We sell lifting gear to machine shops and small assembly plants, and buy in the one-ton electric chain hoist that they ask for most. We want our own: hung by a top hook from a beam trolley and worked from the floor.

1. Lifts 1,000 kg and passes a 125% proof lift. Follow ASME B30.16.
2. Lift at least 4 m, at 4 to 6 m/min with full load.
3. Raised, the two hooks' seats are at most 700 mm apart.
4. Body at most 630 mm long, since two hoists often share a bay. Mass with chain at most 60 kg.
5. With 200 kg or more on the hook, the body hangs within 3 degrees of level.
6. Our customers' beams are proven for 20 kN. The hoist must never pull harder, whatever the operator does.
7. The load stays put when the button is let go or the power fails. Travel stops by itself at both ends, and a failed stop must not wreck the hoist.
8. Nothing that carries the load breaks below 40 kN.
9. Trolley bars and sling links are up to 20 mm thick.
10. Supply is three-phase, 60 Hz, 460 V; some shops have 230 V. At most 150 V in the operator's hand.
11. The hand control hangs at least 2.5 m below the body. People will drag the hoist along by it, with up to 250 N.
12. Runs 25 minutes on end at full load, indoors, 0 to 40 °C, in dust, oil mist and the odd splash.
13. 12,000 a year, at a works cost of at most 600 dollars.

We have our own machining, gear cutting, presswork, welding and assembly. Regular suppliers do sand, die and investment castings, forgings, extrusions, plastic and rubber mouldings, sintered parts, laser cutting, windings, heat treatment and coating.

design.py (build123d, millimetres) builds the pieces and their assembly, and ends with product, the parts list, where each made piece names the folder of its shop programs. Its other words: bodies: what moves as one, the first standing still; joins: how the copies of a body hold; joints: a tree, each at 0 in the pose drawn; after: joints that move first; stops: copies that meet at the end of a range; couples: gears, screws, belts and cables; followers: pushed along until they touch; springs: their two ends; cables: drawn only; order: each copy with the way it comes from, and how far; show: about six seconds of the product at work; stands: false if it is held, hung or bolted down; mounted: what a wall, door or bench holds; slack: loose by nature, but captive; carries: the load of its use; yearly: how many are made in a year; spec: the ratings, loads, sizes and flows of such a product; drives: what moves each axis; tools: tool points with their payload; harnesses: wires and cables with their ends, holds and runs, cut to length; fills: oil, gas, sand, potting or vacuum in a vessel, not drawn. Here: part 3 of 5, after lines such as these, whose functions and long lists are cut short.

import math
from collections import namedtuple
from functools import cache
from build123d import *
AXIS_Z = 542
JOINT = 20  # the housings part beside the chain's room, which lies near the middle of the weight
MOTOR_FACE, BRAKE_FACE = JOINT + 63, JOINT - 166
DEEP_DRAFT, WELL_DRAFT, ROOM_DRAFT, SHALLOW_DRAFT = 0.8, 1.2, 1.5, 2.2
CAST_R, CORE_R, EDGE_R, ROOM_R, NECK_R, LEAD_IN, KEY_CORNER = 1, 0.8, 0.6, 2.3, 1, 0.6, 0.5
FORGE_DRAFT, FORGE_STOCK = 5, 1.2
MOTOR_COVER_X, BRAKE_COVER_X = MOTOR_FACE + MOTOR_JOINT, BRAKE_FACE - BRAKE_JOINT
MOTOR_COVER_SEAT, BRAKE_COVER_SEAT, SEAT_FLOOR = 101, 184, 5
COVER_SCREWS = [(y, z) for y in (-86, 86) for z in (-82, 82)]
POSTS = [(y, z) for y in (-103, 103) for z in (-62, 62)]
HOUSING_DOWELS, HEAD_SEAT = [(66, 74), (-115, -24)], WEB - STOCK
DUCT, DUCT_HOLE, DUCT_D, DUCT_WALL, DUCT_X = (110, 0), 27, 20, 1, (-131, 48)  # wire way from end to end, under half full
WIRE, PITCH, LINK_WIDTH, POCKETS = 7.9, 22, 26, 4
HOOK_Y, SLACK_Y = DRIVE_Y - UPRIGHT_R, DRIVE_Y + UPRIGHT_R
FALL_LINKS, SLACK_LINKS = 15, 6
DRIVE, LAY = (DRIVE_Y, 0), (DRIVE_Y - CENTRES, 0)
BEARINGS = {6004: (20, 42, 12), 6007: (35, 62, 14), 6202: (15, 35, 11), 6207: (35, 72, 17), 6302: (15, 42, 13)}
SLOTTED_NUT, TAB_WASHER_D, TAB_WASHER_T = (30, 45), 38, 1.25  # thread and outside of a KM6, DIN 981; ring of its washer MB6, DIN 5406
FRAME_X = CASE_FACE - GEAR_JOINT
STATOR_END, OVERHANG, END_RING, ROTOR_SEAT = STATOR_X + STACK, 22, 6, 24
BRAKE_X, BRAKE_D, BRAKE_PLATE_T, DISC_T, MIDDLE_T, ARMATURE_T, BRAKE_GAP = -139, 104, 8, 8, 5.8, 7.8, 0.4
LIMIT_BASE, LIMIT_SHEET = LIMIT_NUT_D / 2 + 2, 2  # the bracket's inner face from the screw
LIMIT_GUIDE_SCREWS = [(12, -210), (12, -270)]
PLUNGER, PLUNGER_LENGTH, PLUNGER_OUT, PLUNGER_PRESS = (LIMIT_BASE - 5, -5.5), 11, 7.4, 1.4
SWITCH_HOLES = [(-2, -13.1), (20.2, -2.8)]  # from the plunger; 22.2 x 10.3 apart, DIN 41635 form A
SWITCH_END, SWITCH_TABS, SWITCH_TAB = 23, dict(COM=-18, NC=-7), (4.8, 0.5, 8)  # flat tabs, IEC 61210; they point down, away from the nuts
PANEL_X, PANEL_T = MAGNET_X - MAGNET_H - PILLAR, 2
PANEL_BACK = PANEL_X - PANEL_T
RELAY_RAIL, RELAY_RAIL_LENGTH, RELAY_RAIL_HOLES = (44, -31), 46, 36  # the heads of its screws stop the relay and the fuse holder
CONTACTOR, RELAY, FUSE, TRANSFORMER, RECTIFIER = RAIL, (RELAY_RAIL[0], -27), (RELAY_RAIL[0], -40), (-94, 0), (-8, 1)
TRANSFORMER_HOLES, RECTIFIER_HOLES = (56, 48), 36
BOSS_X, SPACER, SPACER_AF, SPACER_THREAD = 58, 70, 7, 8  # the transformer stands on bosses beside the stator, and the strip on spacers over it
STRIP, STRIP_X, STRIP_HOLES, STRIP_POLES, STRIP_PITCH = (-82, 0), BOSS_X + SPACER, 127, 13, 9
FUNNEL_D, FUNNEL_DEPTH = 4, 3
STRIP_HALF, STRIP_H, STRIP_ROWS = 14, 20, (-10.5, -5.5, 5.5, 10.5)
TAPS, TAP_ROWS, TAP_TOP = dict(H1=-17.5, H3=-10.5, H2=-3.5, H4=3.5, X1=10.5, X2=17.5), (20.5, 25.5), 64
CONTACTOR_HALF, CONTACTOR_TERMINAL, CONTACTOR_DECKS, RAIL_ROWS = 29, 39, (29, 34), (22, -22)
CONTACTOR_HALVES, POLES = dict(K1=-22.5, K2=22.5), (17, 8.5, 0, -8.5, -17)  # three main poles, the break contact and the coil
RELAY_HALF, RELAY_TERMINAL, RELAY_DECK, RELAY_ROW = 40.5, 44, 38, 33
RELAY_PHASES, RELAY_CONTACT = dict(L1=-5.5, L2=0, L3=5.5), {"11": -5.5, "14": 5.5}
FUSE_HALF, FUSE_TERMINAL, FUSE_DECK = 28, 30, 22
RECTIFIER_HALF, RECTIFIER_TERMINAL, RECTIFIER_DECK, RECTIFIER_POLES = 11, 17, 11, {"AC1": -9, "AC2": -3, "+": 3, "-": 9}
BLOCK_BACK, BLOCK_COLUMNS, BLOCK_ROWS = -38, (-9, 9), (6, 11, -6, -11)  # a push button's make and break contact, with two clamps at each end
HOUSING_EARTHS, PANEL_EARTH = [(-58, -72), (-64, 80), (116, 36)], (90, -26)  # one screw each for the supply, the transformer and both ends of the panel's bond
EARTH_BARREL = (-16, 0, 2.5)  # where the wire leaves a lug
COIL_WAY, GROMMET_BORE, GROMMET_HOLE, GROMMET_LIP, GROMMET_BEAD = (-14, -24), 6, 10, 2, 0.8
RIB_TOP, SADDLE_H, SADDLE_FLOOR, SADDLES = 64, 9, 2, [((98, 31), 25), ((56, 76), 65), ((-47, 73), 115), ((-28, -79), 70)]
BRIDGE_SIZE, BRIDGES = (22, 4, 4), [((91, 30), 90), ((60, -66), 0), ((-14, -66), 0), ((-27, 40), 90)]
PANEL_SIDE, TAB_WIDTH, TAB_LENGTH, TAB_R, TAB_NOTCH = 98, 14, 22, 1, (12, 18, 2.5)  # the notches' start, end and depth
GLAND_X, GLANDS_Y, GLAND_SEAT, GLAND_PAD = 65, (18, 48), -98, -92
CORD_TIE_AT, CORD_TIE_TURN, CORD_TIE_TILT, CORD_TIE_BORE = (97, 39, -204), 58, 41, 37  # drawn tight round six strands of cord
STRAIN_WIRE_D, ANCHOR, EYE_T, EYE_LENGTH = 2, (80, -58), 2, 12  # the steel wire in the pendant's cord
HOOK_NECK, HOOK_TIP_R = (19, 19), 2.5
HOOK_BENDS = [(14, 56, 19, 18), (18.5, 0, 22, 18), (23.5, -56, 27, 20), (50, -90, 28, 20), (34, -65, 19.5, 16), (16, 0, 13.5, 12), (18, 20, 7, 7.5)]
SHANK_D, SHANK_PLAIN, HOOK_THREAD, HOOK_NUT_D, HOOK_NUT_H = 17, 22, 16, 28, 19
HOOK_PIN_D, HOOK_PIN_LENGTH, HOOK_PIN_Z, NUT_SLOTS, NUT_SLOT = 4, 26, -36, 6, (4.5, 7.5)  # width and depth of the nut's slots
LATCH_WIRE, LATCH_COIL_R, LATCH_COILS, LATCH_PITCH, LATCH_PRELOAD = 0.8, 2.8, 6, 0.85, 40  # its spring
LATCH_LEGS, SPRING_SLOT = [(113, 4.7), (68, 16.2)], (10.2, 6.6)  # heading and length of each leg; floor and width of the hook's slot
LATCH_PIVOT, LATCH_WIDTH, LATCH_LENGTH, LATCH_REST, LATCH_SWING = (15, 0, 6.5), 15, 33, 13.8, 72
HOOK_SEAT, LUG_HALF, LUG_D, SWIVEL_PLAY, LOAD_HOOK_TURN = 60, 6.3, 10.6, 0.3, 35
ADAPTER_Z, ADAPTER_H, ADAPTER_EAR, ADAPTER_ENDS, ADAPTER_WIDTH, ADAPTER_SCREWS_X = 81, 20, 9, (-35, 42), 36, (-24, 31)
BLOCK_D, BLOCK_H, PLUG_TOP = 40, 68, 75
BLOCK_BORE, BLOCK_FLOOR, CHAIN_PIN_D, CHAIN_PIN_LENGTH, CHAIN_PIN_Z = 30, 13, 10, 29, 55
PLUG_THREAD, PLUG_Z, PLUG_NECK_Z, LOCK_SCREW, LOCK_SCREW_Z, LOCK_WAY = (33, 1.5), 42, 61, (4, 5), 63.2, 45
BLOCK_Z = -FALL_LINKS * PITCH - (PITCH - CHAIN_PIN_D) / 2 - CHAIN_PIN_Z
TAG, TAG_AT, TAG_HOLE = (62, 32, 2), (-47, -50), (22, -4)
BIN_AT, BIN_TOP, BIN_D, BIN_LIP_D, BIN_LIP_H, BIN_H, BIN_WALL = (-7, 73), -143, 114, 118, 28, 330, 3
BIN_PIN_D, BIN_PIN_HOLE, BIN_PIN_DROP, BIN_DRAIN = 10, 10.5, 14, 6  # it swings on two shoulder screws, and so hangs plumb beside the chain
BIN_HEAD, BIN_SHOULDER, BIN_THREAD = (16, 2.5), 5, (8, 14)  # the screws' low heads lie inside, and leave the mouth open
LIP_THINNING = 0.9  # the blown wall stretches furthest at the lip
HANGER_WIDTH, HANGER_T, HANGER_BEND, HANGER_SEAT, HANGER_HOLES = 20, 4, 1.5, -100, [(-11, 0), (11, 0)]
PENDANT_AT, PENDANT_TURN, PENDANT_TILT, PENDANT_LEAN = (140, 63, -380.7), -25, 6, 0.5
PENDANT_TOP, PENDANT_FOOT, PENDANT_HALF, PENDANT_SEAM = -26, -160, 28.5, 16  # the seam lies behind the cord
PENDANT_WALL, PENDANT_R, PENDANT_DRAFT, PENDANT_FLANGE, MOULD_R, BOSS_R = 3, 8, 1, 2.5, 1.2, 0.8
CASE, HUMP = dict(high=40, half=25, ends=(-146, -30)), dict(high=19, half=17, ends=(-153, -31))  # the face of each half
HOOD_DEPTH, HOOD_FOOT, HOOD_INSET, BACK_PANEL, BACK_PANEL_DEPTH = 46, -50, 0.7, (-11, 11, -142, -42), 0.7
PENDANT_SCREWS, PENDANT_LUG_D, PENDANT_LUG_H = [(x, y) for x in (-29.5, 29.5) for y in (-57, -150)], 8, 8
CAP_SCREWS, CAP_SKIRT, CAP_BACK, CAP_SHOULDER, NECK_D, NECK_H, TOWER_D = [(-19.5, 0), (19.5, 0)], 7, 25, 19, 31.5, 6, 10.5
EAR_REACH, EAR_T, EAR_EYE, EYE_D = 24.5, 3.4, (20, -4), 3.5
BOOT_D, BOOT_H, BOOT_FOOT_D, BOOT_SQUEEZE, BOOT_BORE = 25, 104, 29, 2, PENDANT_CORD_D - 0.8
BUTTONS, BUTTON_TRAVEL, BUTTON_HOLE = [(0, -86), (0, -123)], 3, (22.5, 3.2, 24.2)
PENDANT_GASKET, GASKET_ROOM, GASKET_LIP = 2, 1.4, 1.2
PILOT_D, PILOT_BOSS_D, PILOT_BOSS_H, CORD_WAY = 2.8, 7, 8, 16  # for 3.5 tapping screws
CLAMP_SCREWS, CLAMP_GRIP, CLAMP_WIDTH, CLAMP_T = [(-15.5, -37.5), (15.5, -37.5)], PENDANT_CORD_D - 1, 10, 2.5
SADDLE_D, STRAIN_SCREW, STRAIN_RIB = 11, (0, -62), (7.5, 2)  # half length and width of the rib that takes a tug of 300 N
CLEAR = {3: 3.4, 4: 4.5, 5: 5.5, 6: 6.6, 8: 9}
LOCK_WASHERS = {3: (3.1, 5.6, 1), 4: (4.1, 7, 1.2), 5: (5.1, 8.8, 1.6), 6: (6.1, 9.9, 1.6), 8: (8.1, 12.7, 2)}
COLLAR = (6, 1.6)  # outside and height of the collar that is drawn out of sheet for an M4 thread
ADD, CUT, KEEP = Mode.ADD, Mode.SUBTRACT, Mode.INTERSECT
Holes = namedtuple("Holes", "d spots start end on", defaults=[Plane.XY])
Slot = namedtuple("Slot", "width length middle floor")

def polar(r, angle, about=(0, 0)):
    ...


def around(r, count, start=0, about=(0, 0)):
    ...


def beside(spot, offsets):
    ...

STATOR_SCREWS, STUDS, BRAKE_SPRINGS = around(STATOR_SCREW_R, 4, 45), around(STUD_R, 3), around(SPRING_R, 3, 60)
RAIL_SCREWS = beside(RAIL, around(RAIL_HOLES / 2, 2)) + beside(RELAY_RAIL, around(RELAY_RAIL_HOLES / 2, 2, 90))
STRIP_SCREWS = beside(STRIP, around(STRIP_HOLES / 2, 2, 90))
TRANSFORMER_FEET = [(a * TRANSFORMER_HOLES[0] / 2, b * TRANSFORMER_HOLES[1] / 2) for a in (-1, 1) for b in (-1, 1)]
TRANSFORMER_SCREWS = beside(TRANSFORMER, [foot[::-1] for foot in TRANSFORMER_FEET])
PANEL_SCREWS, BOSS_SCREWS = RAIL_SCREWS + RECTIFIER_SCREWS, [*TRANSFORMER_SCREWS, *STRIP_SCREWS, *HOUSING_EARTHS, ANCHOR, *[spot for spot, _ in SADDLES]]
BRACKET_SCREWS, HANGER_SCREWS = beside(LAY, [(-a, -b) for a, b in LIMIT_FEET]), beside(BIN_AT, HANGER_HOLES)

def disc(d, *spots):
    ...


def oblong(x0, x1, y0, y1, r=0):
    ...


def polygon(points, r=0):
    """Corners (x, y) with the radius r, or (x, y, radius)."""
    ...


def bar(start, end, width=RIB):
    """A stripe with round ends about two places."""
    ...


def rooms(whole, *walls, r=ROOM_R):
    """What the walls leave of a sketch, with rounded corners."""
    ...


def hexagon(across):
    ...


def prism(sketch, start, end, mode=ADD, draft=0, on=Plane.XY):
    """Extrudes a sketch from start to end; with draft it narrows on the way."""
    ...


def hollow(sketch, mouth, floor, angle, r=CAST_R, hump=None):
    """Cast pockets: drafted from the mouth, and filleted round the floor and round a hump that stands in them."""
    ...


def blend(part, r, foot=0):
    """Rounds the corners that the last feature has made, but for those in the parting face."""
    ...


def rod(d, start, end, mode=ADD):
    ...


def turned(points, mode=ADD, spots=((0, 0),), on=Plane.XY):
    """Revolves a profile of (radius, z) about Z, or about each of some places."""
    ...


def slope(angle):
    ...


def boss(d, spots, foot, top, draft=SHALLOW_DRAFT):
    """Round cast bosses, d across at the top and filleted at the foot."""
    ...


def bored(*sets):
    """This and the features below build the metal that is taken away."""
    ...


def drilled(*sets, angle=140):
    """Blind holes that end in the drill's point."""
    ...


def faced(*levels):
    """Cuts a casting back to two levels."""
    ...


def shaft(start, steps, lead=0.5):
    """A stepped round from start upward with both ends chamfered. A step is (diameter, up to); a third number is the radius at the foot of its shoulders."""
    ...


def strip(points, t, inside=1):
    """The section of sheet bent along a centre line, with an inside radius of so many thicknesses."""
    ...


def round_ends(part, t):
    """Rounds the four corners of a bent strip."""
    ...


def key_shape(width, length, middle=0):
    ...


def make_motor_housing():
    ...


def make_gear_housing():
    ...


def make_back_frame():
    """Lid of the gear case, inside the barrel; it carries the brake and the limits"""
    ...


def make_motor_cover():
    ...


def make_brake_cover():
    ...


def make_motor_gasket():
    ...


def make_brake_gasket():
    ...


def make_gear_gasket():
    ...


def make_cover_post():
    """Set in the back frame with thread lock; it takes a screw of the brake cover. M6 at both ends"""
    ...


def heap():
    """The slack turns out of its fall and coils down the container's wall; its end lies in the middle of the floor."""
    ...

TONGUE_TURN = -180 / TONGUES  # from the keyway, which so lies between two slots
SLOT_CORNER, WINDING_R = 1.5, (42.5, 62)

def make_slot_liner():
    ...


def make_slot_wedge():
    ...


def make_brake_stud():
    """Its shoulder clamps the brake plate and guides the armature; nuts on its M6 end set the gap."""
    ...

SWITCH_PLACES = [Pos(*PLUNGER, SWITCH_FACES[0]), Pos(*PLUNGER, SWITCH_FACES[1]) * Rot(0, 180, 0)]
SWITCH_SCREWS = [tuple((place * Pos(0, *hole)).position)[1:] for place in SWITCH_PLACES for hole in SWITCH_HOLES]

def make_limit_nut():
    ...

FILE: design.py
def make_limit_switch():
    width, t, length = SWITCH_TAB
    with BuildPart() as part:
        prism(oblong(-4.8, SWITCH_END, -16, 0, 2), -5, 5, on=Plane.YZ)
        prism(disc(3.1, *SWITCH_HOLES), -5, 5, CUT, on=Plane.YZ)
        prism(disc(3.1), 0, -PLUNGER_LENGTH, CUT)
        prism(oblong(-width / 2, width / 2, 14, 14 + t), SWITCH_TABS["COM"], -16)
        for z in SWITCH_TABS.values():
            prism(oblong(-width / 2, width / 2, 14, SWITCH_END + length), z - t / 2, z + t / 2)
    return part.part


def make_switch_plunger():
    with BuildPart() as part:
        shaft(-PLUNGER_LENGTH, [(3, 0)])
    return part.part


# Electrics

PANEL_EDGE = [(y, z, 4) for y, z in ((PANEL_SIDE, 48), (88, 76), (-34, 76), (-34, -76), (72, -76), (PANEL_SIDE, -48))]
TAB_FACE, TAB_TIE = PANEL_SIDE + 3 * PANEL_T, sum(TAB_NOTCH[:2]) / 2


def make_control_panel():
    """The loom passes round its edge, so that it is fitted and taken off without threading."""
    (length, width, high), t, half = BRIDGE_SIZE, PANEL_T, TAB_WIDTH / 2
    ramps = [(-length / 2, 0), (high - length / 2, -high), (length / 2 - high, -high), (length / 2, 0)]
    inner, outer = ([(x + side * math.copysign(t / 2 * slope(22.5), x), z - drop) for x, z in ramps] for side, drop in ((-1, 0), (1, t)))
    with BuildPart() as bridge:
        prism(polygon(inner + outer[::-1]), -width / 2, width / 2, on=Plane.XZ)
    with BuildPart() as part:
        prism(polygon(PANEL_EDGE), 0, -t)
        prism(strip([(PANEL_SIDE, -t / 2), (TAB_FACE - t / 2, -t / 2), (TAB_FACE - t / 2, TAB_LENGTH)], t), -half, half, on=Plane.XZ)
        for side in (-1, 1):
            prism(oblong(side * (half - TAB_NOTCH[2]), side * TAB_WIDTH, *TAB_NOTCH[:2]), TAB_FACE - t, TAB_FACE, CUT, on=Plane.YZ)
        fillet(part.edges().filter_by(Axis.X).filter_by_position(Axis.Z, TAB_NOTCH[0] - 1, TAB_LENGTH + 1), TAB_R)
        fillet(part.edges().filter_by(Axis.Z).filter_by_position(Axis.X, PANEL_SIDE - 1, PANEL_SIDE + 1).filter_by_position(Axis.Y, -TAB_WIDTH, TAB_WIDTH), TAB_R)
        for spot, turn in BRIDGES:
            place = Pos(spot) * Rot(0, 0, turn)
            prism(oblong(-length / 2, length / 2, -width / 2, width / 2).moved(place), 0, -t, CUT)
            add(bridge.part.moved(place))
        prism(disc(CLEAR[6], *beside(DRIVE, STUDS)), 0, -t, CUT)
        prism(disc(COLLAR[0], *PANEL_SCREWS, PANEL_EARTH), 0, COLLAR[1])
        prism(disc(4, *PANEL_SCREWS, PANEL_EARTH), COLLAR[1], -t, CUT)
        prism(disc(GROMMET_HOLE, COIL_WAY), 0, -t, CUT)
    return part.part


def make_rail(length, holes):
    """Top-hat rail 35 x 7.5, EN 60715."""
    side = [(13.5, 0), (13.5, 6.5), (17.5, 6.5), (17.5, 7.5), (12.5, 7.5), (12.5, 1)]
    with BuildPart() as part:
        prism(polygon(side + [(-y, z) for y, z in side[::-1]]), -length / 2, length / 2, on=Plane.YZ)
        prism(disc(CLEAR[4], *around(holes / 2, 2)), 0, 1, CUT)
    return part.part


def rail_claws():
    prism(oblong(-50, 50, -16.9, 16.9), 4, 6.5, CUT)
    prism(oblong(-50, 50, -17.5, 17.5), 6.5, 7.5, CUT)


def screw_clamps(d, poles, row, top, well, face, decks):
    """Slotted heads sunk in wells, and under each a funnel in the unit's side for each deck of its clamp."""
    spots = [(x, row) for x in poles]
    prism(disc(d + 1, *spots), top + well, top - 2, CUT)
    prism(disc(d, *spots), top - 2, top)
    prism(Sketch([oblong(x - 0.4 * d, x + 0.4 * d, y - 0.4, y + 0.4) for x, y in spots]), top, top - 1, CUT)
    prism(disc(FUNNEL_D, *[(z, x) for x in poles for z in decks]), math.copysign(face, row), math.copysign(face - FUNNEL_DEPTH, row), CUT, on=Plane.ZX)


def spring_clamps(columns, rows, face):
    prism(disc(FUNNEL_D, *[(x, y) for x in columns for y in rows]), face, face - math.copysign(FUNNEL_DEPTH, face), CUT)


def make_contactor():
    poles = [middle + pole for middle in CONTACTOR_HALVES.values() for pole in POLES]
    with BuildPart() as part:
        prism(oblong(-45, 45, -CONTACTOR_HALF, CONTACTOR_HALF, 2), 4, 44)
        for middle in CONTACTOR_HALVES.values():
            prism(oblong(middle - 22, middle + 22, -15, 15, 2), 44, 61)
            prism(oblong(middle - 5, middle + 5, -3, 3), 61, 59, CUT)
        rail_claws()
        for row in RAIL_ROWS:
            screw_clamps(5.5, poles, row, CONTACTOR_TERMINAL, 5, CONTACTOR_HALF, CONTACTOR_DECKS)
    return part.part


def make_fuse_holder():
    with BuildPart() as part:
        prism(oblong(-4, 4, -FUSE_HALF, FUSE_HALF), 4, 34)
        prism(oblong(-4, 4, -16, 16), 34, 48)
        rail_claws()
        for row in RAIL_ROWS:
            screw_clamps(4.5, [0], row, FUSE_TERMINAL, 4, FUSE_HALF, [FUSE_DECK])
    return part.part


def make_phase_relay():
    """One module wide, DIN 43880."""
    with BuildPart() as part:
        prism(oblong(-8.75, 8.75, -RELAY_HALF, RELAY_HALF), 4, 48)
        prism(oblong(-8.75, 8.75, -22.5, 22.5), 48, 68)
        rail_claws()
        for poles, row in ((RELAY_PHASES, -RELAY_ROW), (RELAY_CONTACT, RELAY_ROW)):
            screw_clamps(3.5, poles.values(), row, RELAY_TERMINAL, 4, RELAY_HALF, [RELAY_DECK])
    return part.part


def make_transformer():
    with BuildPart() as part:
        prism(oblong(-34, 34, -30, 30, 3), 0, 2)
        prism(oblong(-38, 38, -15, 15), 2, 66)
        prism(oblong(-23, 23, -28, 28, 6), 15, 53)
        prism(oblong(-22, 22, 17.5, 28.5), 53, TAP_TOP)
        spring_clamps(TAPS.values(), TAP_ROWS, TAP_TOP)
        prism(disc(CLEAR[4], *TRANSFORMER_FEET), 0, 2, CUT)
    return part.part


def make_rectifier():
    with BuildPart() as part:
        prism(oblong(-23, 23, -8, 8, 3), 0, 2)
        prism(oblong(-13, 13, -RECTIFIER_HALF, RECTIFIER_HALF, 1), 0, 20)
        screw_clamps(3.5, RECTIFIER_POLES.values(), -4, RECTIFIER_TERMINAL, 3, RECTIFIER_HALF, [RECTIFIER_DECK])
        prism(disc(CLEAR[4], *around(RECTIFIER_HOLES / 2, 2)), 0, 2, CUT)
    return part.part


STRIP_WAYS = [(k - (STRIP_POLES - 1) / 2) * STRIP_PITCH for k in range(STRIP_POLES)]

def make_terminal_strip():
    """The four clamps of a way are one conductor; a blade in the slot between them frees a wire."""
    half = STRIP_POLES * STRIP_PITCH / 2
    with BuildPart() as part:
        prism(oblong(-7, 7, -half - 10, half + 10, 3), 0, 2)
        prism(oblong(-STRIP_HALF, STRIP_HALF, -half, half, 1), 0, STRIP_H)
        spring_clamps(STRIP_ROWS, STRIP_WAYS, STRIP_H)
        prism(Sketch([oblong(-2.5, 2.5, y - 1.8, y + 1.8) for y in STRIP_WAYS]), STRIP_H, STRIP_H - FUNNEL_DEPTH, CUT)
        prism(Sketch([oblong(-STRIP_HALF, STRIP_HALF, y - 0.2, y + 0.2).moved(Pos(0, STRIP_PITCH / 2)) for y in STRIP_WAYS[:-1]]), STRIP_H, STRIP_H - 0.5, CUT)
        prism(disc(CLEAR[4], *around(STRIP_HOLES / 2, 2, 90)), 0, 2, CUT)
    return part.part


def make_strip_spacer():
    with BuildPart() as part:
        prism(hexagon(SPACER_AF), 0, SPACER)
        shaft(-SPACER_THREAD, [(4, 1)])
        prism(disc(4), SPACER, SPACER - SPACER_THREAD - 2, CUT)
    return part.part


def make_earth_lug():
    with BuildPart() as part:
        prism(key_shape(8, 18, -5), 0, 1)
        rod(4, Vector(EARTH_BARREL) + (8, 0, 0), EARTH_BARREL)
        prism(disc(4.3), 0, 1, CUT)
    return part.part


def make_wire_eye():
    with BuildPart() as part:
        prism(key_shape(8, 10, -1), 0, EYE_T)
        rod(3.6, (-5, 0, 1.8), (-EYE_LENGTH, 0, 1.8))
        prism(disc(4.3), 0, EYE_T, CUT)
    return part.part


@cache
def make_grommet(bore, hole, wall):
    """Pushed in with its tapered bead first."""
    r, lip = hole / 2, GROMMET_LIP
    with BuildPart() as part:
        turned([(bore / 2, -lip), (r - GROMMET_BEAD, -lip), (r + GROMMET_BEAD, -0.5), (r + GROMMET_BEAD, 0), (r, 0),
                (r, wall), (r + lip, wall), (r + lip, wall + lip, 1.5), (bore / 2, wall + lip)])
    return part.part


def make_duct_grommet(wall):
    return make_grommet(DUCT_D - 1, DUCT_HOLE - 0.5, wall)


def make_wire_duct():
    """Leads the loom past the chain's room and the gear case, and keeps their oil and dirt from the electrics."""
    with BuildPart() as part:
        prism(disc(DUCT_D) - disc(DUCT_D - 2 * DUCT_WALL), *DUCT_X)
    return part.part


@cache
def make_tie_saddle():
    """The wires lie along its Y, and the tie passes under them through two eyes, over the screw's head."""
    with BuildPart() as part:
        prism(oblong(-7.5, 7.5, -5.5, 5.5, 2), 0, SADDLE_H)
        prism(disc(CLEAR[4]), 0, SADDLE_FLOOR, CUT)
        prism(disc(8.6), SADDLE_FLOOR, SADDLE_H, CUT)
        prism(oblong(-8, 8, -2.6, 2.6), SADDLE_H - 3.4, SADDLE_H - 1.4, CUT)
    return part.part


def make_cord_tie():
    r, t, half = CORD_TIE_BORE / 2, 1.7, 3.8
    with BuildPart() as part:
        prism(disc(CORD_TIE_BORE + 2 * t), -half, half)
        prism(oblong(0, r + 8, -4.5, 4.5, 1), -6, 6)
        prism(strip([(r, 0), (r + 16, 0), (r + 28, 12)], t, 15), -half, half)
        prism(disc(CORD_TIE_BORE), -6, 6, CUT)
    return part.part


def make_gland(cord):
    with BuildPart() as part:
        turned([(0, -9), (10, -9), (10, 18), (9.5, 22), (8.2, 24), (0, 24)])
        prism(hexagon(24), 0, 5)
        prism(hexagon(24), 8, 17)
        prism(disc(cord), -9, 24, CUT)
        add(make_ring(cord - 1.5, cord + 1, 8).moved(Pos(0, 0, 12)))  # the seal, squeezed into the cord's sheath
    return part.part


# Hooks and suspension

SHANK_END, SHANK_PLAY, COLLAR_D, SLOT_END = -SHANK_PLAIN - HOOK_NUT_H, 0.12, 24, 12
SHANK = (SHANK_END, [(HOOK_THREAD, -SHANK_PLAIN - 3), (13, -SHANK_PLAIN, 1), (SHANK_D - SHANK_PLAY, 0)])


def hook_sections():
    sections = [(Pos(), HOOK_NECK)]
    for length, turn, *end in HOOK_BENDS:
        count, start = round(length / 6), sections[-1][1]
        half = Rot(0, -turn / count / 2, 0)
        for k in range(1, count + 1):
            sections.append((sections[-1][0] * half * Pos(0, 0, length / count) * half, [a + (b - a) * k / count for a, b in zip(start, end)]))
    return sections


def hook_forging():
    r, collar = SHANK_D / 2 + FORGE_STOCK, COLLAR_D / 2
    with BuildPart() as part:
        for place, (depth, thickness) in hook_sections():
            with BuildSketch(place):
                RectangleRounded(depth, thickness, 0.42 * min(depth, thickness))
        loft()
        fillet(part.faces().sort_by(Axis.X)[-1].edges(), HOOK_TIP_R)
        turned([(0, SHANK_END - 2), (r, SHANK_END - 0.8, 1.5), (r, -1.6, 1), (collar, -1.2, 1), (collar, 2.5, 2), (5, 8), (0, 8)])
        for side in (-1, 1):
            prism(key_shape(LUG_D, LUG_D + 14, -7).moved(Pos(LATCH_PIVOT[0], LATCH_PIVOT[2])), 0, side * LUG_HALF, draft=FORGE_DRAFT, on=Plane.XZ)
    return part.part


def make_hook():
    """One forging serves above and below: throat 26, seat 40 across, shank M16."""
    floor, width = SPRING_SLOT
    with BuildPart() as part:
        add(hook_forging())
        prism(disc(2 * COLLAR_D), 0, 2 * SHANK_END, CUT)
        shaft(SHANK_END, [*SHANK[1][:-1], (SHANK_D - SHANK_PLAY, 2)], 1.3)
        prism(oblong(floor, 22, -width / 2, width / 2), 0, SLOT_END, CUT)  # room for the latch spring
        prism(disc(3.1, LATCH_PIVOT[::2]), -LUG_HALF, LUG_HALF, CUT, on=Plane.XZ)
        rod(HOOK_PIN_D, (0, -10, HOOK_PIN_Z), (0, 10, HOOK_PIN_Z), CUT)
    return part.part


def make_hook_nut():
    """Castellated: a tube key turns it by its slots, and a spring pin through the shank locks it at any sixth of a turn"""
    width, depth = NUT_SLOT
    with BuildPart() as part:
        shaft(-HOOK_NUT_H, [(HOOK_NUT_D, 0)])
        prism(disc(HOOK_THREAD), 0, -HOOK_NUT_H, CUT)
        for spot in around(HOOK_NUT_D, NUT_SLOTS, 90):
            prism(bar((0, 0), spot, width), -HOOK_NUT_H, depth - HOOK_NUT_H, CUT)
    return part.part


LATCH_T, LATCH_WEB, LATCH_HEEL = 1, 5.5, -5
LATCH_EDGE = [(LATCH_HEEL, LATCH_HEEL, 4.5), (LATCH_HEEL, 2.5, 4), (-0.5, 9, 5), (3, LATCH_LENGTH, 0.6)]


def make_latch():
    half, back = LATCH_WIDTH / 2, LATCH_WEB + LATCH_T
    with BuildPart() as part:
        prism(oblong(-10, back, -half, half, 2 * LATCH_T), LATCH_HEEL, LATCH_LENGTH)
        prism(oblong(-12, LATCH_WEB, LATCH_T - half, half - LATCH_T, LATCH_T), LATCH_HEEL, LATCH_LENGTH, CUT)
        prism(polygon([*LATCH_EDGE, (back + 1, LATCH_LENGTH), (back + 1, LATCH_HEEL)]), -LATCH_WIDTH, LATCH_WIDTH, KEEP, on=Plane.XZ)
        rod(3.2, (0, -half, 0), (0, half, 0), CUT)
    return part.part


LATCH_WRAP = 360 * LATCH_COILS + 180 + LATCH_LEGS[1][0] - LATCH_LEGS[0][0]


def latch_wire():
    """From the floor of the hook's slot round the rivet to the latch's web."""
    height, (x, z) = LATCH_PITCH * LATCH_WRAP / 360, polar(1, LATCH_LEGS[0][0] + 90)
    coil = Plane((0, height / 2, 0), (x, 0, z), (0, -1, 0)) * Edge.make_helix(LATCH_PITCH, height, LATCH_COIL_R)
    first, last = (Vector((coil % end).X, 0, (coil % end).Z).normalized() * length for end, (_, length) in enumerate(LATCH_LEGS))
    return [Edge.make_line(coil @ 0 - first, coil @ 0), coil, Edge.make_line(coil @ 1, coil @ 1 + last)]


SPRING_TIPS = [tuple(latch_wire()[0] @ 0), tuple(latch_wire()[-1] @ 1)]


def make_latch_spring():
    path = Wire(latch_wire())
    with BuildPart() as part:
        with BuildSketch(Plane(path @ 0, z_dir=path % 0)):
            Circle(LATCH_WIRE / 2)
        sweep(path=path)
    return part.part


ADAPTER_BORE = Holes(SHANK_D + 0.2, [(0, 0)], ADAPTER_H - SWIVEL_PLAY, 0)
ADAPTER_SCREWS, HEAD_ROOM = Holes(10.5, [(x, 0) for x in ADAPTER_SCREWS_X], ADAPTER_EAR, 0), 18


def adapter_forging():
    with BuildPart() as part:
        prism(oblong(*ADAPTER_ENDS, -ADAPTER_WIDTH / 2, ADAPTER_WIDTH / 2, 8), -FORGE_STOCK, ADAPTER_H + FORGE_STOCK, draft=FORGE_DRAFT)
        fillet(part.edges().group_by(Axis.Z)[-1], 3)
    return part.part


def make_suspension_adapter():
    """Bridges the two housings over the loaded chain, sunk in their top"""
    with BuildPart() as part:
        add(adapter_forging())
        faced(0, ADAPTER_BORE.start)
        with BuildPart(mode=CUT):
            bored(ADAPTER_BORE, ADAPTER_SCREWS)
            for x, y in ADAPTER_SCREWS.spots:
                prism(bar((x, y), (2 * x, y), HEAD_ROOM), ADAPTER_EAR, ADAPTER_H)
    return part.part


BLOCK_TURN = 90 * (FALL_LINKS % 2)
PIN_WAY, PIN_WAY_D = LOAD_HOOK_TURN - BLOCK_TURN + 90, 5
BLOCK_SIDE = [(BLOCK_D - 12, SWIVEL_PLAY), (BLOCK_D, 7), (BLOCK_D, BLOCK_H - 0.5), (BLOCK_D - 1, BLOCK_H)]  # its nose stands clear of the hook's collar
BLOCK_THREAD = Holes(PLUG_THREAD[0], [(0, 0)], BLOCK_H, PLUG_Z - 2.5)
BLOCK_CORE = BLOCK_THREAD._replace(d=PLUG_THREAD[0] - PLUG_THREAD[1], end=PLUG_Z - 10)
BLOCK_SEAT = Holes(BLOCK_BORE + 0.05, [(0, 0)], BLOCK_H, BLOCK_FLOOR)  # thrust bearing 51103, ISO 104


def make_hook_block():
    """Screwed onto the plug, where its wall shuts the chain pin in."""
    r = BLOCK_D / 2
    with BuildPart() as part:
        turned([(0, SWIVEL_PLAY), *[(d / 2, z) for d, z in BLOCK_SIDE], (0, BLOCK_H)])
        with BuildPart(mode=CUT):
            bored(BLOCK_THREAD, BLOCK_CORE, BLOCK_SEAT)
        prism(disc(SHANK_D + 0.2), 0, BLOCK_FLOOR, CUT)
        rod(PIN_WAY_D, *[(*spot, -HOOK_PIN_Z) for spot in around(r, 2, PIN_WAY)], CUT)  # to drive the nut's pin in and out, and for a pin spanner
        rod(LOCK_SCREW[0], (0, 0, LOCK_SCREW_Z), (*polar(r, LOCK_WAY), LOCK_SCREW_Z), CUT)
    return part.part


LINK_SLOT, CHAIN_PIN_HOLE = Slot(9, LINK_WIDTH + 1, 0, CHAIN_PIN_Z + 8), CHAIN_PIN_D + 0.1
BLOCK_PLUG = (PLUG_Z, [(PLUG_THREAD[0], PLUG_NECK_Z), (BLOCK_D - 2 * LOCK_SCREW[1], BLOCK_H), (BLOCK_D, PLUG_TOP)])
PLUG_CHAMFER, SPANNER_HOLE = 1.2, Holes(4, [(0, (BLOCK_H + PLUG_TOP - 1) / 2)], BLOCK_D / 2, BLOCK_D / 2 - 5, Plane.YZ.rotated((0, 0, LOCK_WAY)))


def make_block_plug():
    """A clevis whose cheeks bear the chain pin close beside the last link; a set screw in its neck keeps the block from unscrewing"""
    with BuildPart() as part:
        shaft(*BLOCK_PLUG, PLUG_CHAMFER)
        prism(key_shape(*LINK_SLOT[:2]).moved(Rot(0, 0, 90)), PLUG_Z, PLUG_TOP, CUT)
        prism(key_shape(*LINK_SLOT[:2]), LINK_SLOT.floor, PLUG_TOP, CUT)
        rod(CHAIN_PIN_HOLE, (-BLOCK_D, 0, CHAIN_PIN_Z), (BLOCK_D, 0, CHAIN_PIN_Z), CUT)
        with BuildPart(mode=CUT):
            drilled(SPANNER_HOLE, angle=118)
    return part.part


def make_chain_pin():
    """Tempered tough, and in double shear"""
    return make_pin(CHAIN_PIN_D, CHAIN_PIN_LENGTH)


def make_tag():
    """The test tag, tied to the top hook."""
    with BuildPart() as part:
        prism(oblong(-TAG[0] / 2, TAG[0] / 2, -TAG[1] / 2, TAG[1] / 2, 3), 0, TAG[2])
        prism(disc(4, TAG_HOLE), 0, TAG[2], CUT)
    return part.part


# Chain container

def bin_body(wall):
    r, lip = BIN_D / 2 - wall, BIN_LIP_D / 2 - LIP_THINNING * wall
    with BuildPart() as part:
        turned([(0, 0), (lip, 0), (lip, -BIN_LIP_H), (r, -BIN_LIP_H - 6), (r, wall - BIN_H), (0, wall - BIN_H)])
        fillet(part.edges().sort_by(Axis.Z)[0], 14 - wall)
    return part.part


def make_container():
    with BuildPart() as part:
        add(bin_body(0))
        add(bin_body(BIN_WALL), mode=CUT)
        prism(disc(BIN_PIN_HOLE, (0, -BIN_PIN_DROP)), -BIN_D, BIN_D, CUT, on=Plane.YZ)
        prism(disc(BIN_DRAIN), -BIN_H, BIN_WALL - BIN_H, CUT)
    return part.part


HANGER_HALF, HANGER_DROP = BIN_LIP_D / 2 + 1, BIN_TOP - BIN_PIN_DROP - HANGER_SEAT  # inside of a leg, and the pivots' level
HANGER_TIP, HANGER_EYE = HANGER_DROP - 14, BIN_THREAD[0] + 0.2


def make_container_hanger():
    """A yoke under the gear housing, whose legs carry a pivot on each side of the container"""
    half, leg = HANGER_T / 2, HANGER_HALF + HANGER_T / 2
    with BuildPart() as part:
        prism(strip([(-leg, HANGER_TIP), (-leg, -half), (leg, -half), (leg, HANGER_TIP)], HANGER_T, HANGER_BEND), -HANGER_WIDTH / 2, HANGER_WIDTH / 2, on=Plane.XZ)
        round_ends(part, HANGER_T)
        prism(disc(CLEAR[6], *HANGER_HOLES), 0, -HANGER_T, CUT)
        prism(disc(HANGER_EYE, (0, HANGER_DROP)), -BIN_D, BIN_D, CUT, on=Plane.YZ)
    return part.part


def make_container_screw():
    (d, length), top = BIN_THREAD, BIN_SHOULDER + BIN_HEAD[1]
    with BuildPart() as part:
        shaft(-length, [(d, 0), (BIN_PIN_D, BIN_SHOULDER), (BIN_HEAD[0], top)], 1)
        prism(hexagon(4), top, top - 3, CUT)
    return part.part


# Pendant

def pendant_plan(inset, top, foot=PENDANT_FOOT):
    return oblong(inset - PENDANT_HALF, PENDANT_HALF - inset, foot + inset, top, PENDANT_R - inset)


def bulge(wall, high, half, ends):
    """A half from its flange to its face, or with a wall the room in it."""
    inset = PENDANT_FLANGE + wall
    r = PENDANT_R - inset
    with BuildPart() as part:
        with BuildSketch():
            add(pendant_plan(inset, PENDANT_TOP - inset))
        with BuildSketch(Plane.XY.offset(high)):
            add(oblong(wall - half, half - wall, ends[0] + wall, ends[1] - wall, r))
        loft()
        split(bisect_by=Plane.XY.offset(high - wall), keep=Keep.BOTTOM)
        fillet(part.edges().group_by(Axis.Z)[-1], r - 1)
    return part.part


def pendant_half(face, hood=None):
    """The solid outside: a flange along the seam with a lug for each screw, cut off flat under the cap."""
    with BuildPart() as shell:
        add(bulge(0, **face))
        if hood:
            add(hood)
            blend(shell, MOULD_R)
        prism(pendant_plan(0, 0), 0, PENDANT_WALL, draft=PENDANT_DRAFT)
        blend(shell, EDGE_R if hood else MOULD_R)
    add(shell.part)
    lugs = disc(PENDANT_LUG_D, *PENDANT_SCREWS) + [bar((x, y), (0.7 * x, y), PENDANT_WALL) for x, y in PENDANT_SCREWS]
    prism(lugs, 0, PENDANT_LUG_H, draft=PENDANT_DRAFT)
    prism(oblong(-50, 50, PENDANT_TOP, 10), -1, 50, CUT)


def case_room(wall=PENDANT_WALL):
    half, top = PENDANT_HALF - HOOD_INSET - wall, PENDANT_TOP - wall + 0.6
    hood = polygon([(-half, top, 2.2), (-half, HOOD_FOOT + wall), (half, HOOD_FOOT + wall), (half, top, 2.2)], PENDANT_R - wall)
    return bulge(wall, **CASE) + hollow(hood, 0, HOOD_DEPTH - wall, PENDANT_DRAFT, MOULD_R)


CLAMP_SEAT, STRAIN_SEAT = (depth - PENDANT_WALL - PILOT_BOSS_H for depth in (HOOD_DEPTH, CASE["high"]))
CASE_TOP = Plane((0, PENDANT_TOP, PENDANT_SEAM), (1, 0, 0), (0, 1, 0))


def pilots(spots, foot, top):
    return hollow(disc(PILOT_D, *spots), top, foot, 0.5, EDGE_R)


def screw_posts(spots, foot, top):
    with BuildPart() as posts:
        boss(PILOT_BOSS_D, spots, foot, top)
        add(pilots(spots, foot, top), mode=CUT)
    return posts.part


def button_hole():
    """For a 22 mm device, with the notch that keeps it from turning, IEC 60947-5-1"""
    d, notch, across = BUTTON_HOLE
    return rooms(disc(d) + oblong(-notch / 2, notch / 2, 0, across - d / 2), r=0.5)


def make_pendant_front():
    """The case of the buttons, with a hood over them; the cap sits on its top."""
    y, floor = CLAMP_SCREWS[0][1], HOOD_DEPTH - PENDANT_WALL
    with BuildPart() as part:
        pendant_half(CASE, hollow(pendant_plan(HOOD_INSET, -2, HOOD_FOOT - HOOD_INSET), 0, HOOD_DEPTH, PENDANT_DRAFT, 4.5))
        add(case_room(), mode=CUT)
        # Posts for the cap, the cord's clamp and the strain wire, and the cord's saddle
        add(screw_posts(CAP_SCREWS, 0, PILOT_BOSS_H).moved(CASE_TOP.location))
        add(screw_posts(CLAMP_SCREWS, floor, CLAMP_SEAT))
        add(screw_posts([STRAIN_SCREW], STRAIN_SEAT + PILOT_BOSS_H, STRAIN_SEAT))
        prism(bar(*around(STRAIN_RIB[0], 2, 90, STRAIN_SCREW), STRAIN_RIB[1]), STRAIN_SEAT + PILOT_BOSS_H, STRAIN_SEAT + 1, draft=SHALLOW_DRAFT)
        add(pilots([STRAIN_SCREW], STRAIN_SEAT + PILOT_BOSS_H, STRAIN_SEAT), mode=CUT)
        boss(SADDLE_D, [(0, y)], floor, PENDANT_SEAM + CLAMP_GRIP / 2, 0.6)
        add(hollow(disc(SADDLE_D - 2.8, (0, y)), PENDANT_SEAM, floor, 0.6, 0.8), mode=CUT)
        prism(disc(CORD_WAY), 0, -PENDANT_WALL - 0.5, CUT, 2, CASE_TOP)
        prism(disc(4, *PENDANT_SCREWS), PENDANT_LUG_H, 0, CUT, 0.6)
        prism(Sketch([button_hole().moved(Pos(spot)) for spot in BUTTONS]), CASE["high"] - PENDANT_WALL, CASE["high"], CUT)
    return part.part


def gasket_plan(inset):
    half, top, foot = PENDANT_HALF - inset, PENDANT_TOP - inset, PENDANT_FOOT + inset
    return polygon([(-half, top, 2), (-half, foot), (half, foot), (half, top, 2)], PENDANT_R - inset)


def make_pendant_back():
    """With a sunk panel for the warning label."""
    with BuildPart() as part:
        pendant_half(HUMP)
        add(bulge(PENDANT_WALL, **HUMP), mode=CUT)
        add(hollow(oblong(*BACK_PANEL, 3), HUMP["high"] + 1, HUMP["high"] - BACK_PANEL_DEPTH, 5, EDGE_R), mode=CUT)
        add(hollow(gasket_plan(GASKET_LIP), 0, GASKET_ROOM, PENDANT_DRAFT, EDGE_R), mode=CUT)
        prism(disc(PILOT_D, *PENDANT_SCREWS), 0, PENDANT_LUG_H, CUT, 0.5)
    return part.part


def make_pendant_gasket():
    """Closed-cell EPDM sponge, which 100 N squeeze by 30% between the halves"""
    with BuildPart() as part:
        prism(gasket_plan(GASKET_LIP + 0.2), 0, PENDANT_GASKET)
        prism(gasket_plan(PENDANT_FLANGE + PENDANT_WALL), 0, PENDANT_GASKET, CUT)
    return part.part


def cap_roof(wall):
    """The cap has Z up and Y toward the buttons."""
    half, shoulder = PENDANT_HALF - wall, CAP_SHOULDER - wall / 2
    with BuildPart() as part:
        prism(oblong(-half, half, wall - CAP_BACK, HOOD_DEPTH - PENDANT_SEAM - wall, 6 - wall), PENDANT_TOP, PENDANT_TOP + CAP_SKIRT - wall / 4, draft=2)
        loft([part.faces().sort_by(Axis.Z)[-1], oblong(-shoulder, shoulder, -shoulder, shoulder, 12).face().moved(Pos(0, 0, -NECK_H - wall))])
        fillet(part.edges().filter_by(Plane.XY).filter_by_position(Axis.Z, PENDANT_TOP + 1, 0), MOULD_R if wall else 2)
    return part.part


def pendant_cap_moulding():
    post = PENDANT_TOP + PILOT_BOSS_H
    with BuildPart() as part:
        ears = oblong(-EAR_T / 2, EAR_T / 2, -EAR_REACH, EAR_REACH)
        prism(rooms(disc(NECK_D) + disc(TOWER_D, *CAP_SCREWS) + ears, r=BOSS_R), PENDANT_TOP, 0, draft=PENDANT_DRAFT)
        prism(oblong(-EAR_REACH, EAR_REACH, 2 * PENDANT_TOP, 0, 3.5), -PENDANT_HALF, PENDANT_HALF, KEEP, on=Plane.YZ)
        add(cap_roof(0))
        blend(part, EDGE_R, PENDANT_TOP)
        with BuildPart(mode=CUT) as room:
            add(cap_roof(PENDANT_WALL))
            prism(disc(TOWER_D - 2, *CAP_SCREWS), -NECK_H, post, CUT, PENDANT_DRAFT)  # down to the case's posts
            blend(room, EDGE_R, PENDANT_TOP)
        prism(disc(4.8, *CAP_SCREWS), post, 0, CUT, 0.6)
        prism(disc(BOOT_D + 0.4), -NECK_H - PENDANT_WALL, 0, CUT, PENDANT_DRAFT)
    return part.part


def make_pendant_cap():
    """Presses the boot onto the case; its ears have eyes to hang the pendant by."""
    with BuildPart() as part:
        add(pendant_cap_moulding())
        prism(disc(EYE_D, *[(side * EAR_EYE[0], EAR_EYE[1]) for side in (-1, 1)]), -EAR_T / 2, EAR_T / 2, CUT, on=Plane.YZ)
    return part.part


CLAMP_H = CLAMP_SEAT - PENDANT_SEAM


def clamp_arch(wall):
    """The clamp's section has the cord at its origin; the legs spread toward the feet."""
    r = CLAMP_GRIP / 2 + wall
    x, z = polar(r, 3)
    foot = x + (z + CLAMP_H) * slope(3)
    with BuildSketch() as sketch:
        with BuildLine():
            Polyline((-x, z), (-foot, -CLAMP_H), (foot, -CLAMP_H), (x, z))
            ThreePointArc((x, z), (0, r), (-x, z))
        make_face()
    return sketch.sketch


def clamp_section():
    return rooms(clamp_arch(CLAMP_T) + oblong(-PENDANT_HALF, PENDANT_HALF, -CLAMP_H, CLAMP_T - CLAMP_H), clamp_arch(0), r=MOULD_R)


def make_cord_clamp():
    """Squeezes the pendant's cord onto its saddle"""
    x = CLAMP_SCREWS[1][0]
    with BuildPart() as part:
        prism(clamp_section(), -CLAMP_WIDTH, CLAMP_WIDTH, on=Plane.XZ)
        prism(bar((-x, 0), (x, 0), CLAMP_WIDTH), -CLAMP_H, CLAMP_GRIP, KEEP, PENDANT_DRAFT)
        prism(disc(3.9, (-x, 0), (x, 0)), -CLAMP_H, CLAMP_T - CLAMP_H, CUT)
    return part.part


BOOT_FOOT = PENDANT_TOP - BOOT_SQUEEZE


def make_pendant_boot():
    r, foot, bore, shoulder = BOOT_D / 2, BOOT_FOOT_D / 2, BOOT_BORE / 2, -NECK_H - PENDANT_WALL
    with BuildPart() as part:
        turned([(bore + 1.2, BOOT_FOOT), (foot, BOOT_FOOT), (foot, shoulder), (r, shoulder), (r, 10), (r - 3, BOOT_H, 2), (bore, BOOT_H)])
    return part.part


def make_button_body():
    with BuildPart() as part:
        shaft(-PENDANT_WALL - 10, [(22, 0), (29, 6)])
        prism(disc(18.2), 6, -5, CUT)
    return part.part


def make_contact_block():
    with BuildPart() as part:
        prism(oblong(-15, 15, -15, 15, 2), -PENDANT_WALL, BLOCK_BACK)
        spring_clamps(BLOCK_COLUMNS, BLOCK_ROWS, BLOCK_BACK)
        prism(disc(22), -PENDANT_WALL, -PENDANT_WALL - 12, CUT)
    return part.part


def make_button_cap():
    with BuildPart() as part:
        shaft(BUTTON_TRAVEL - 5, [(18, 9)], 1)
    return part.part


# Standard parts

@cache
def make_ring(bore, outside, height):
    with BuildPart() as part:
        with BuildSketch():
            Circle(outside / 2)
            Circle(bore / 2, mode=CUT)
        extrude(amount=height)
    return part.part


def make_inner_ring(number):
    bore, outside, width = BEARINGS[number]
    return make_ring(bore, bore + 0.32 * (outside - bore), width)


def make_outer_ring(number):
    bore, outside, width = BEARINGS[number]
    return make_ring(bore + 0.32 * (outside - bore) + 0.6, outside, width)


@cache
def make_cap_screw(d, length):
    head, socket = {5: (8.5, 4), 6: (10, 5), 8: (13, 6), 10: (16, 8)}[d]
    with BuildPart() as part:
        shaft(-length, [(d, 0), (head, d)], 0.6)
        prism(hexagon(socket), d, 0.45 * d, CUT)
    return part.part


@cache
def make_pan_screw(d, length, pointed=False):
    head, high = {2.9: (5.5, 2.4), 3: (5.6, 2.4), 3.5: (6.6, 2.9), 4: (8, 3.1), 5: (9.5, 3.7), 6: (12, 4.6)}[d]
    tip, lead = (0.1 * d, 0.8 * d) if pointed else (0.38 * d, 0.12 * d)
    with BuildPart() as part:
        turned([(0, -length), (tip, -length), (d / 2, lead - length), (d / 2, 0), (head / 2, 0), (head / 2, 0.5 * high), (0.43 * head, 0.8 * high), (0.3 * head, high), (0, high)])
        for turn in (0, 90):
            prism(oblong(-0.25 * head, 0.25 * head, -0.1 * d, 0.1 * d).moved(Rot(0, 0, turn)), high, 0.4 * high, CUT)
    return part.part


def make_set_screw(d, length):
    with BuildPart() as part:
        shaft(-length, [(d, 0)], 0.4)
        prism(hexagon(d / 2), 0, -d / 2, CUT)
    return part.part


@cache
def make_nut(d, across, height, collar=0):
    with BuildPart() as part:
        prism(hexagon(across), 0, height)
        turned([(0, 0), (across / 2, 0), (0.6 * across, 0.8), (0.6 * across, height - 0.8), (across / 2, height), (0, height)], KEEP)
        if collar:
            turned([(0, height), (0.47 * across, height), (0.4 * across, height + collar), (0, height + collar)])
        prism(disc(d), 0, height + collar, CUT)
    return part.part


@cache
def make_pin(d, length):
    with BuildPart() as part:
        shaft(0, [(d, length)], d / 10)
    return part.part


def make_key(slot, height):
    """DIN 6885 A, as it lies in its seat."""
    with BuildPart() as part:
        prism(key_shape(*slot[:3]), slot.floor, slot.floor + height, on=Plane.ZX)
        chamfer(part.edges().filter_by(Axis.Y, reverse=True), KEY_CORNER)
    return part.part


@cache
def make_circlip(groove, outside, t, gap=2):
    with BuildPart() as part:
        add(make_ring(groove, outside, t))
        prism(oblong(0, outside, -gap / 2, gap / 2), 0, t, CUT)
    return part.part


def make_lock_washer(d):
    return make_circlip(*LOCK_WASHERS[d], gap=0.6)


def make_slotted_nut(d, outside):
    with BuildPart() as part:
        shaft(0, [(outside, 7)], 1)
        prism(disc(d), 0, 7, CUT)
        with PolarLocations(outside / 2, 4):
            Box(4, 5, 14, mode=CUT)
    return part.part


def make_tab_washer(d, outside):
    """DIN 5406: the tongue lies in the shaft's slot, and one tab is folded into a slot of the nut once that is set. It is drawn folded"""
    r, t = TAB_WASHER_D / 2, TAB_WASHER_T
    with BuildSketch() as sketch:
        Circle(r)
        with PolarLocations(r + 2, 12, 360 / 13, 360 * 12 / 13):
            Rectangle(6, 4)
        add(oblong(0, outside / 2 - 2, -2, 2))
        add(disc(d + 0.1) - oblong(-2.4, 2.4, d / 2 - 2, d), mode=CUT)
    with BuildPart() as part:
        prism(sketch.sketch, 0, t)
        prism(oblong(outside / 2 - 2, outside / 2 - 2 + t, -2, 2), 0, 5)
    return part.part


def make_grease_plug():
    with BuildPart() as part:
        shaft(-8, [(10, 0), (14, 3)])
        prism(hexagon(5), 3, -2, CUT)
    return part.part


def make_rivet():
    with BuildPart() as part:
        head = [(1.5, 0), (2.6, 0), (2.2, 0.9), (1.2, 1.6), (0, 1.8)]
        turned([(r, -LATCH_WIDTH - z) for r, z in head[::-1]] + head)
    return part.part


def make_bush():
    with BuildPart() as part:
        turned([(4, -8), (6, -8), (6, 0), (8, 0), (8, 2), (4, 2)])
    return part.part


def make_seal():
    with BuildPart() as part:
        turned([(7.5, 0), (12, 0), (12, 7), (10.8, 7), (10.8, 1.5), (9, 1.5), (9, 5), (7.5, 5)])
    return part.part


# Places

def at(x, spot=(0, 0), spin=0):
    """On the body at x, with the piece's Z toward the motor."""
    return Plane((x, spot[0], AXIS_Z + spot[1]), (0, 1, 0), (1, 0, 0)).location * Rot(0, 0, spin)


def aft(x, spot=(0, 0)):
    """The same, with the piece's Z toward the brake."""
    return at(x, spot) * Rot(0, 180, 0)


def on_washer(d):
    return Pos(0, 0, LOCK_WASHERS[d][2])


def point(place, *local):
    return [round(v, 3) for v in (place * Pos(*local)).position]


def way(place, *local):
    return [round(v, 6) for v in (place * Pos(*local)).position - place.position]


def run(*points):
    """Places along a way through points that count from the body's axis: Z points ahead, and X does not twist."""
    spots = [Vector(p) + Vector(0, 0, AXIS_Z) for p in points]
    legs = [(b - a).normalized() for a, b in zip(spots, spots[1:])]
    places, across = [], Plane((0, 0, 0), z_dir=legs[0]).x_dir
    for spot, before, after in zip(spots, [legs[0], *legs], [*legs, legs[-1]]):
        heading = (before + after).normalized()
        across = (across - heading * across.dot(heading)).normalized()
        places.append(Plane(spot, across, heading).location)
    return places


BODY = Pos(0, 0, AXIS_Z)
MOTOR_COVER_BOLTS = [at(MOTOR_COVER_X + MOTOR_COVER_SEAT, spot) for spot in COVER_SCREWS]
BRAKE_COVER_BOLTS = [aft(BRAKE_COVER_X - BRAKE_COVER_SEAT, spot) for spot in POSTS]
ADAPTER = BODY * Pos(0, HOOK_Y, ADAPTER_Z)
SUSPENSION_BOLTS = [ADAPTER * Pos(*spot, ADAPTER_EAR) for spot in ADAPTER_SCREWS.spots]
BLOCK = BODY * Pos(0, HOOK_Y, BLOCK_Z) * Rot(0, 0, BLOCK_TURN)
BLOCK_LOCK = BLOCK * Rot(0, 0, LOCK_WAY) * Pos(BLOCK_D / 2, 0, LOCK_SCREW_Z) * Rot(0, 90, 0)
HOOKS = [ADAPTER * Pos(0, 0, ADAPTER_H), BLOCK * Rot(0, 0, LOAD_HOOK_TURN - BLOCK_TURN) * Rot(180, 0, 0)]
LATCHES = [hook * Pos(LATCH_PIVOT) for hook in HOOKS]
BIN = BODY * Pos(*BIN_AT, BIN_TOP)
BIN_PIVOT = BIN * Pos(0, 0, -BIN_PIN_DROP) * Rot(0, 90, 0)
BIN_BOLTS = [BIN_PIVOT * Rot(turn, 0, 0) * Pos(0, 0, -HANGER_HALF) for turn in (0, 180)]
HANGER_BOLTS = [BODY * Pos(*spot, HANGER_SEAT - HANGER_T) * Rot(180, 0, 0) for spot in HANGER_SCREWS]
THERMOSTAT = at(STATOR_END + OVERHANG, DRIVE, 195) * Pos(sum(WINDING_R) / 2, 0)
EARTHS = [*[at(BOSS_X, spot, turn) for spot, turn in zip(HOUSING_EARTHS, (270, 80, 285))], aft(PANEL_BACK, PANEL_EARTH) * Rot(0, 0, 20)]
SADDLE_PLACES = [at(BOSS_X, spot, turn) for spot, turn in SADDLES]
STOP = BODY * heap()[-1]
LIMITS, CLUTCH, TRANSFORMER_PLACE = at(0, LAY, 180), at(0, LAY, TONGUE_TURN), at(BOSS_X, TRANSFORMER, 90)
SWITCHES = [LIMITS * place for place in SWITCH_PLACES]

BRACKET_BOLTS = [aft(BRAKE_X - LIMIT_SHEET, spot) for spot in BRACKET_SCREWS]
GUIDE_BOLTS = [LIMITS * Pos(LIMIT_BASE + 2 * LIMIT_SHEET, *spot) * Rot(0, 90, 0) for spot in LIMIT_GUIDE_SCREWS]
SWITCH_BOLTS = [LIMITS * Pos(LIMIT_BASE + LIMIT_SHEET, *spot) * Rot(0, 90, 0) for spot in SWITCH_SCREWS]
EARTH_BOLTS, STRIP_BOLTS = [place * Pos(0, 0, 1) for place in EARTHS], [at(STRIP_X + 2, spot) for spot in STRIP_SCREWS]
DEVICE_BOLTS = [aft(PANEL_BACK - (1 if spot in RAIL_SCREWS else 2), spot) for spot in PANEL_SCREWS]
TRANSFORMER_BOLTS = [at(BOSS_X + 2, spot) for spot in TRANSFORMER_SCREWS]
RELAY_RAIL_PLACE, RELAY_PLACE, FUSE_PLACE = [aft(PANEL_BACK, spot) * Rot(0, 0, 90) for spot in (RELAY_RAIL, RELAY, FUSE)]
GLANDS = [BODY * Pos(GLAND_X, y, GLAND_SEAT) * Rot(180, 0, 30) for y in GLANDS_Y]
CORD_TIE = BODY * Pos(CORD_TIE_AT) * Rot(0, 0, CORD_TIE_TURN) * Rot(0, -CORD_TIE_TILT, 0) * Rot(180, 0, 0)
PENDANT = BODY * Pos(PENDANT_AT) * Rot(0, 0, PENDANT_TURN) * Rot(90 + PENDANT_TILT, 0, PENDANT_LEAN)
PENDANT_CAP, PENDANT_BACK = PENDANT * Rot(-90, 0, 0), PENDANT * Pos(0, 0, PENDANT_SEAM)
PENDANT_FRONT = PENDANT_BACK * Rot(0, 180, 0)
BUTTON_PLACES = [PENDANT_FRONT * Pos(*spot, CASE["high"]) for spot in BUTTONS]
WIRE_EYES = [at(BOSS_X, ANCHOR, 50), PENDANT_BACK * Pos(*STRAIN_SCREW, -STRAIN_SEAT) * Rot(0, 0, -90)]

if __name__ == "__main__":
    hook, hook_nut, latch, latch_spring, rivet = make_hook(), make_hook_nut(), make_latch(), make_latch_spring(), make_rivet()
    post, stud, limit_nut, bush, seal = make_cover_post(), make_brake_stud(), make_limit_nut(), make_bush(), make_seal()
    switch, plunger, button, cap = make_limit_switch(), make_switch_plunger(), make_button_body(), make_button_cap()
    liner, wedge, studs = make_slot_liner(), make_slot_wedge(), beside(DRIVE, STUDS)
    assembly = Compound(children=[
        at(0) * make_gear_housing(),  # Gear housing-1
        at(0) * make_motor_housing(),  # Motor housing-1
        at(0) * make_back_frame(),  # Back frame-1
        at(MOTOR_COVER_X) * make_motor_cover(),  # Motor cover-1
        aft(BRAKE_COVER_X) * make_brake_cover(),  # Brake cover-1
        at(MOTOR_FACE) * make_motor_gasket(),  # Motor gasket-1
        at(BRAKE_COVER_X) * make_brake_gasket(),  # Brake gasket-1
        at(FRAME_X) * make_gear_gasket(),  # Gear gasket-1
        *[at(JOINT - 10, spot) * make_pin(8, 20) for spot in HOUSING_DOWELS],  # Housing dowel
